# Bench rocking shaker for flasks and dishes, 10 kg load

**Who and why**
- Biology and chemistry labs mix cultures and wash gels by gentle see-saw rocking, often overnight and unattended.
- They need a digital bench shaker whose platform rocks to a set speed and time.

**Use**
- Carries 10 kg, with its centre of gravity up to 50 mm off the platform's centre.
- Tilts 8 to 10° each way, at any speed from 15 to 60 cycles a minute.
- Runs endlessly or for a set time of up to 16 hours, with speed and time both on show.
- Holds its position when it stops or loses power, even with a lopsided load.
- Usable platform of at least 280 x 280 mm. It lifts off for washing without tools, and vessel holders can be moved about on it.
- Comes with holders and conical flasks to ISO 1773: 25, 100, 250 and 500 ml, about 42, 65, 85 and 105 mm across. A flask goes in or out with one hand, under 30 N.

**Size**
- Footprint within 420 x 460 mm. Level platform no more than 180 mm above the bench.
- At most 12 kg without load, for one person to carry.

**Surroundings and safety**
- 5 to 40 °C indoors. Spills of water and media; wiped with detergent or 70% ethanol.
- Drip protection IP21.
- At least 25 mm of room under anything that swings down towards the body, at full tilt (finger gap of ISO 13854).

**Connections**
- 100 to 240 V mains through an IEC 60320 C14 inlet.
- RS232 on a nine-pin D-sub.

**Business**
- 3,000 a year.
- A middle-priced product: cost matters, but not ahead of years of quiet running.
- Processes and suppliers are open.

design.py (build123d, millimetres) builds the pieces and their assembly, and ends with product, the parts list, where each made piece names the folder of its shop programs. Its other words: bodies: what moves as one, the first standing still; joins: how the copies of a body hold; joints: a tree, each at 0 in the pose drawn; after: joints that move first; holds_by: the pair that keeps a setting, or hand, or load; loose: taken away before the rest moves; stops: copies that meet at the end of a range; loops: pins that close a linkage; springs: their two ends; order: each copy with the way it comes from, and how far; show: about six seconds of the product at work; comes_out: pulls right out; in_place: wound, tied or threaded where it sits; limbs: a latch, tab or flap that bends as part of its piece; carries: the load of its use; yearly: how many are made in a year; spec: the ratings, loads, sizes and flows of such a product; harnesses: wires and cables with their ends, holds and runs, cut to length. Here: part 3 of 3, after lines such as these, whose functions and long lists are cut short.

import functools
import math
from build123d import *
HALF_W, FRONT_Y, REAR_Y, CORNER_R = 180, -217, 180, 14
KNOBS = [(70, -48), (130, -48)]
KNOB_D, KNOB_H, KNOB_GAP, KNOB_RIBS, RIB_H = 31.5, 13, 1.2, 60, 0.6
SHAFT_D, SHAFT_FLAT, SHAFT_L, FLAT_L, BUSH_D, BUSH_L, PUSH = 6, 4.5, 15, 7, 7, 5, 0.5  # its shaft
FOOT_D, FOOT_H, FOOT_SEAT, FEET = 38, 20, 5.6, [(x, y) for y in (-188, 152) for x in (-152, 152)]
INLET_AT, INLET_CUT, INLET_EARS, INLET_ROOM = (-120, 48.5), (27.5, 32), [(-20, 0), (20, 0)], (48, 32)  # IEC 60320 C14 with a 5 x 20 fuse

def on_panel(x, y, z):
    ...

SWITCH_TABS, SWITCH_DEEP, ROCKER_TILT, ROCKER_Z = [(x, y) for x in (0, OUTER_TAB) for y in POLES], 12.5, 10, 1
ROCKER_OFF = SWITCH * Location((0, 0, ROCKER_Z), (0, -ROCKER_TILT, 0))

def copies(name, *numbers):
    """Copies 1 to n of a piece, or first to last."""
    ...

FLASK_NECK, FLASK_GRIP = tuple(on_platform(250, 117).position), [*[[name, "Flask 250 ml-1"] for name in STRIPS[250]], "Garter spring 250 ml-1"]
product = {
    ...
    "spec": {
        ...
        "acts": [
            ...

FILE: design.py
            {"act": "plug the cord in", "mate": "C13 connector", "grip": "Mains inlet-1", "at": (INLET_AT[0], REAR_Y, INLET_AT[1]), "hold": "Housing-1", "from": 0, "to": 15,
             "by": ["contact springs of the connector"], "curve": [[0, 2], [6, 30], [15, 25]], "source": "usual for such connectors"},
            {"act": "switch on", "joint": "mains", "from": 0, "to": 2 * ROCKER_TILT, "grip": "Switch rocker-1", "at": tuple((ROCKER_OFF * Pos(7.7, 0, 2.7)).position), "hold": "Housing-1",
             "by": [*copies("Switch spring", 2), *[[f"Switch plunger-{k}", f"Contact blade-{k}"] for k in (1, 2)]],
             "curve": [[0, 3], [5, 1.7], [10, 0.4], [15, -0.9], [20, -2.2]], "source": "worked; the data sheet gives 3 N"},
            {"act": "knob detent", "joint": "speed.turn", "from": 0, "to": 36, "grip": "Knob-1", "at": on_panel(*KNOBS[0], KNOB_GAP + KNOB_H / 2), "hold": "Housing-1",
             "by": ["detent of the encoder"], "curve": [[0, 3], [5, 10], [13, -3], [18, 3], [23, 10], [31, -3], [36, 3]], "source": "peak from the data sheet"},
            {"act": "key press", "joint": "speed.slide", "from": 0, "to": PUSH, "grip": "Knob-1", "at": on_panel(*KNOBS[0], KNOB_GAP + KNOB_H), "hold": "Housing-1",
             "by": ["dome of the encoder's switch"], "curve": [[0, 1], [0.3, 5], [0.4, 3], [PUSH, 5]], "source": "peak from the data sheet"},
            {"act": "pull a flask out of its spring clamp", "joint": "flask 250", "from": 0, "to": 65, "grip": "Flask 250 ml-1", "at": FLASK_NECK, "hold": "Platform-1",
             "by": FLASK_GRIP, "curve": [[0, 4], [29, 12], [35, 6], [49, -5], [56, 1], [65, 1]], "source": "worked"},
            {"act": "lift", "mate": "bench", "grip": "Base-1", "at": (HALF_W - 20, 0, FOOT_H), "from": 0, "to": 100, "by": [], "curve": [[0, 98], [100, 98]], "source": "worked"},
        ],
    },
}
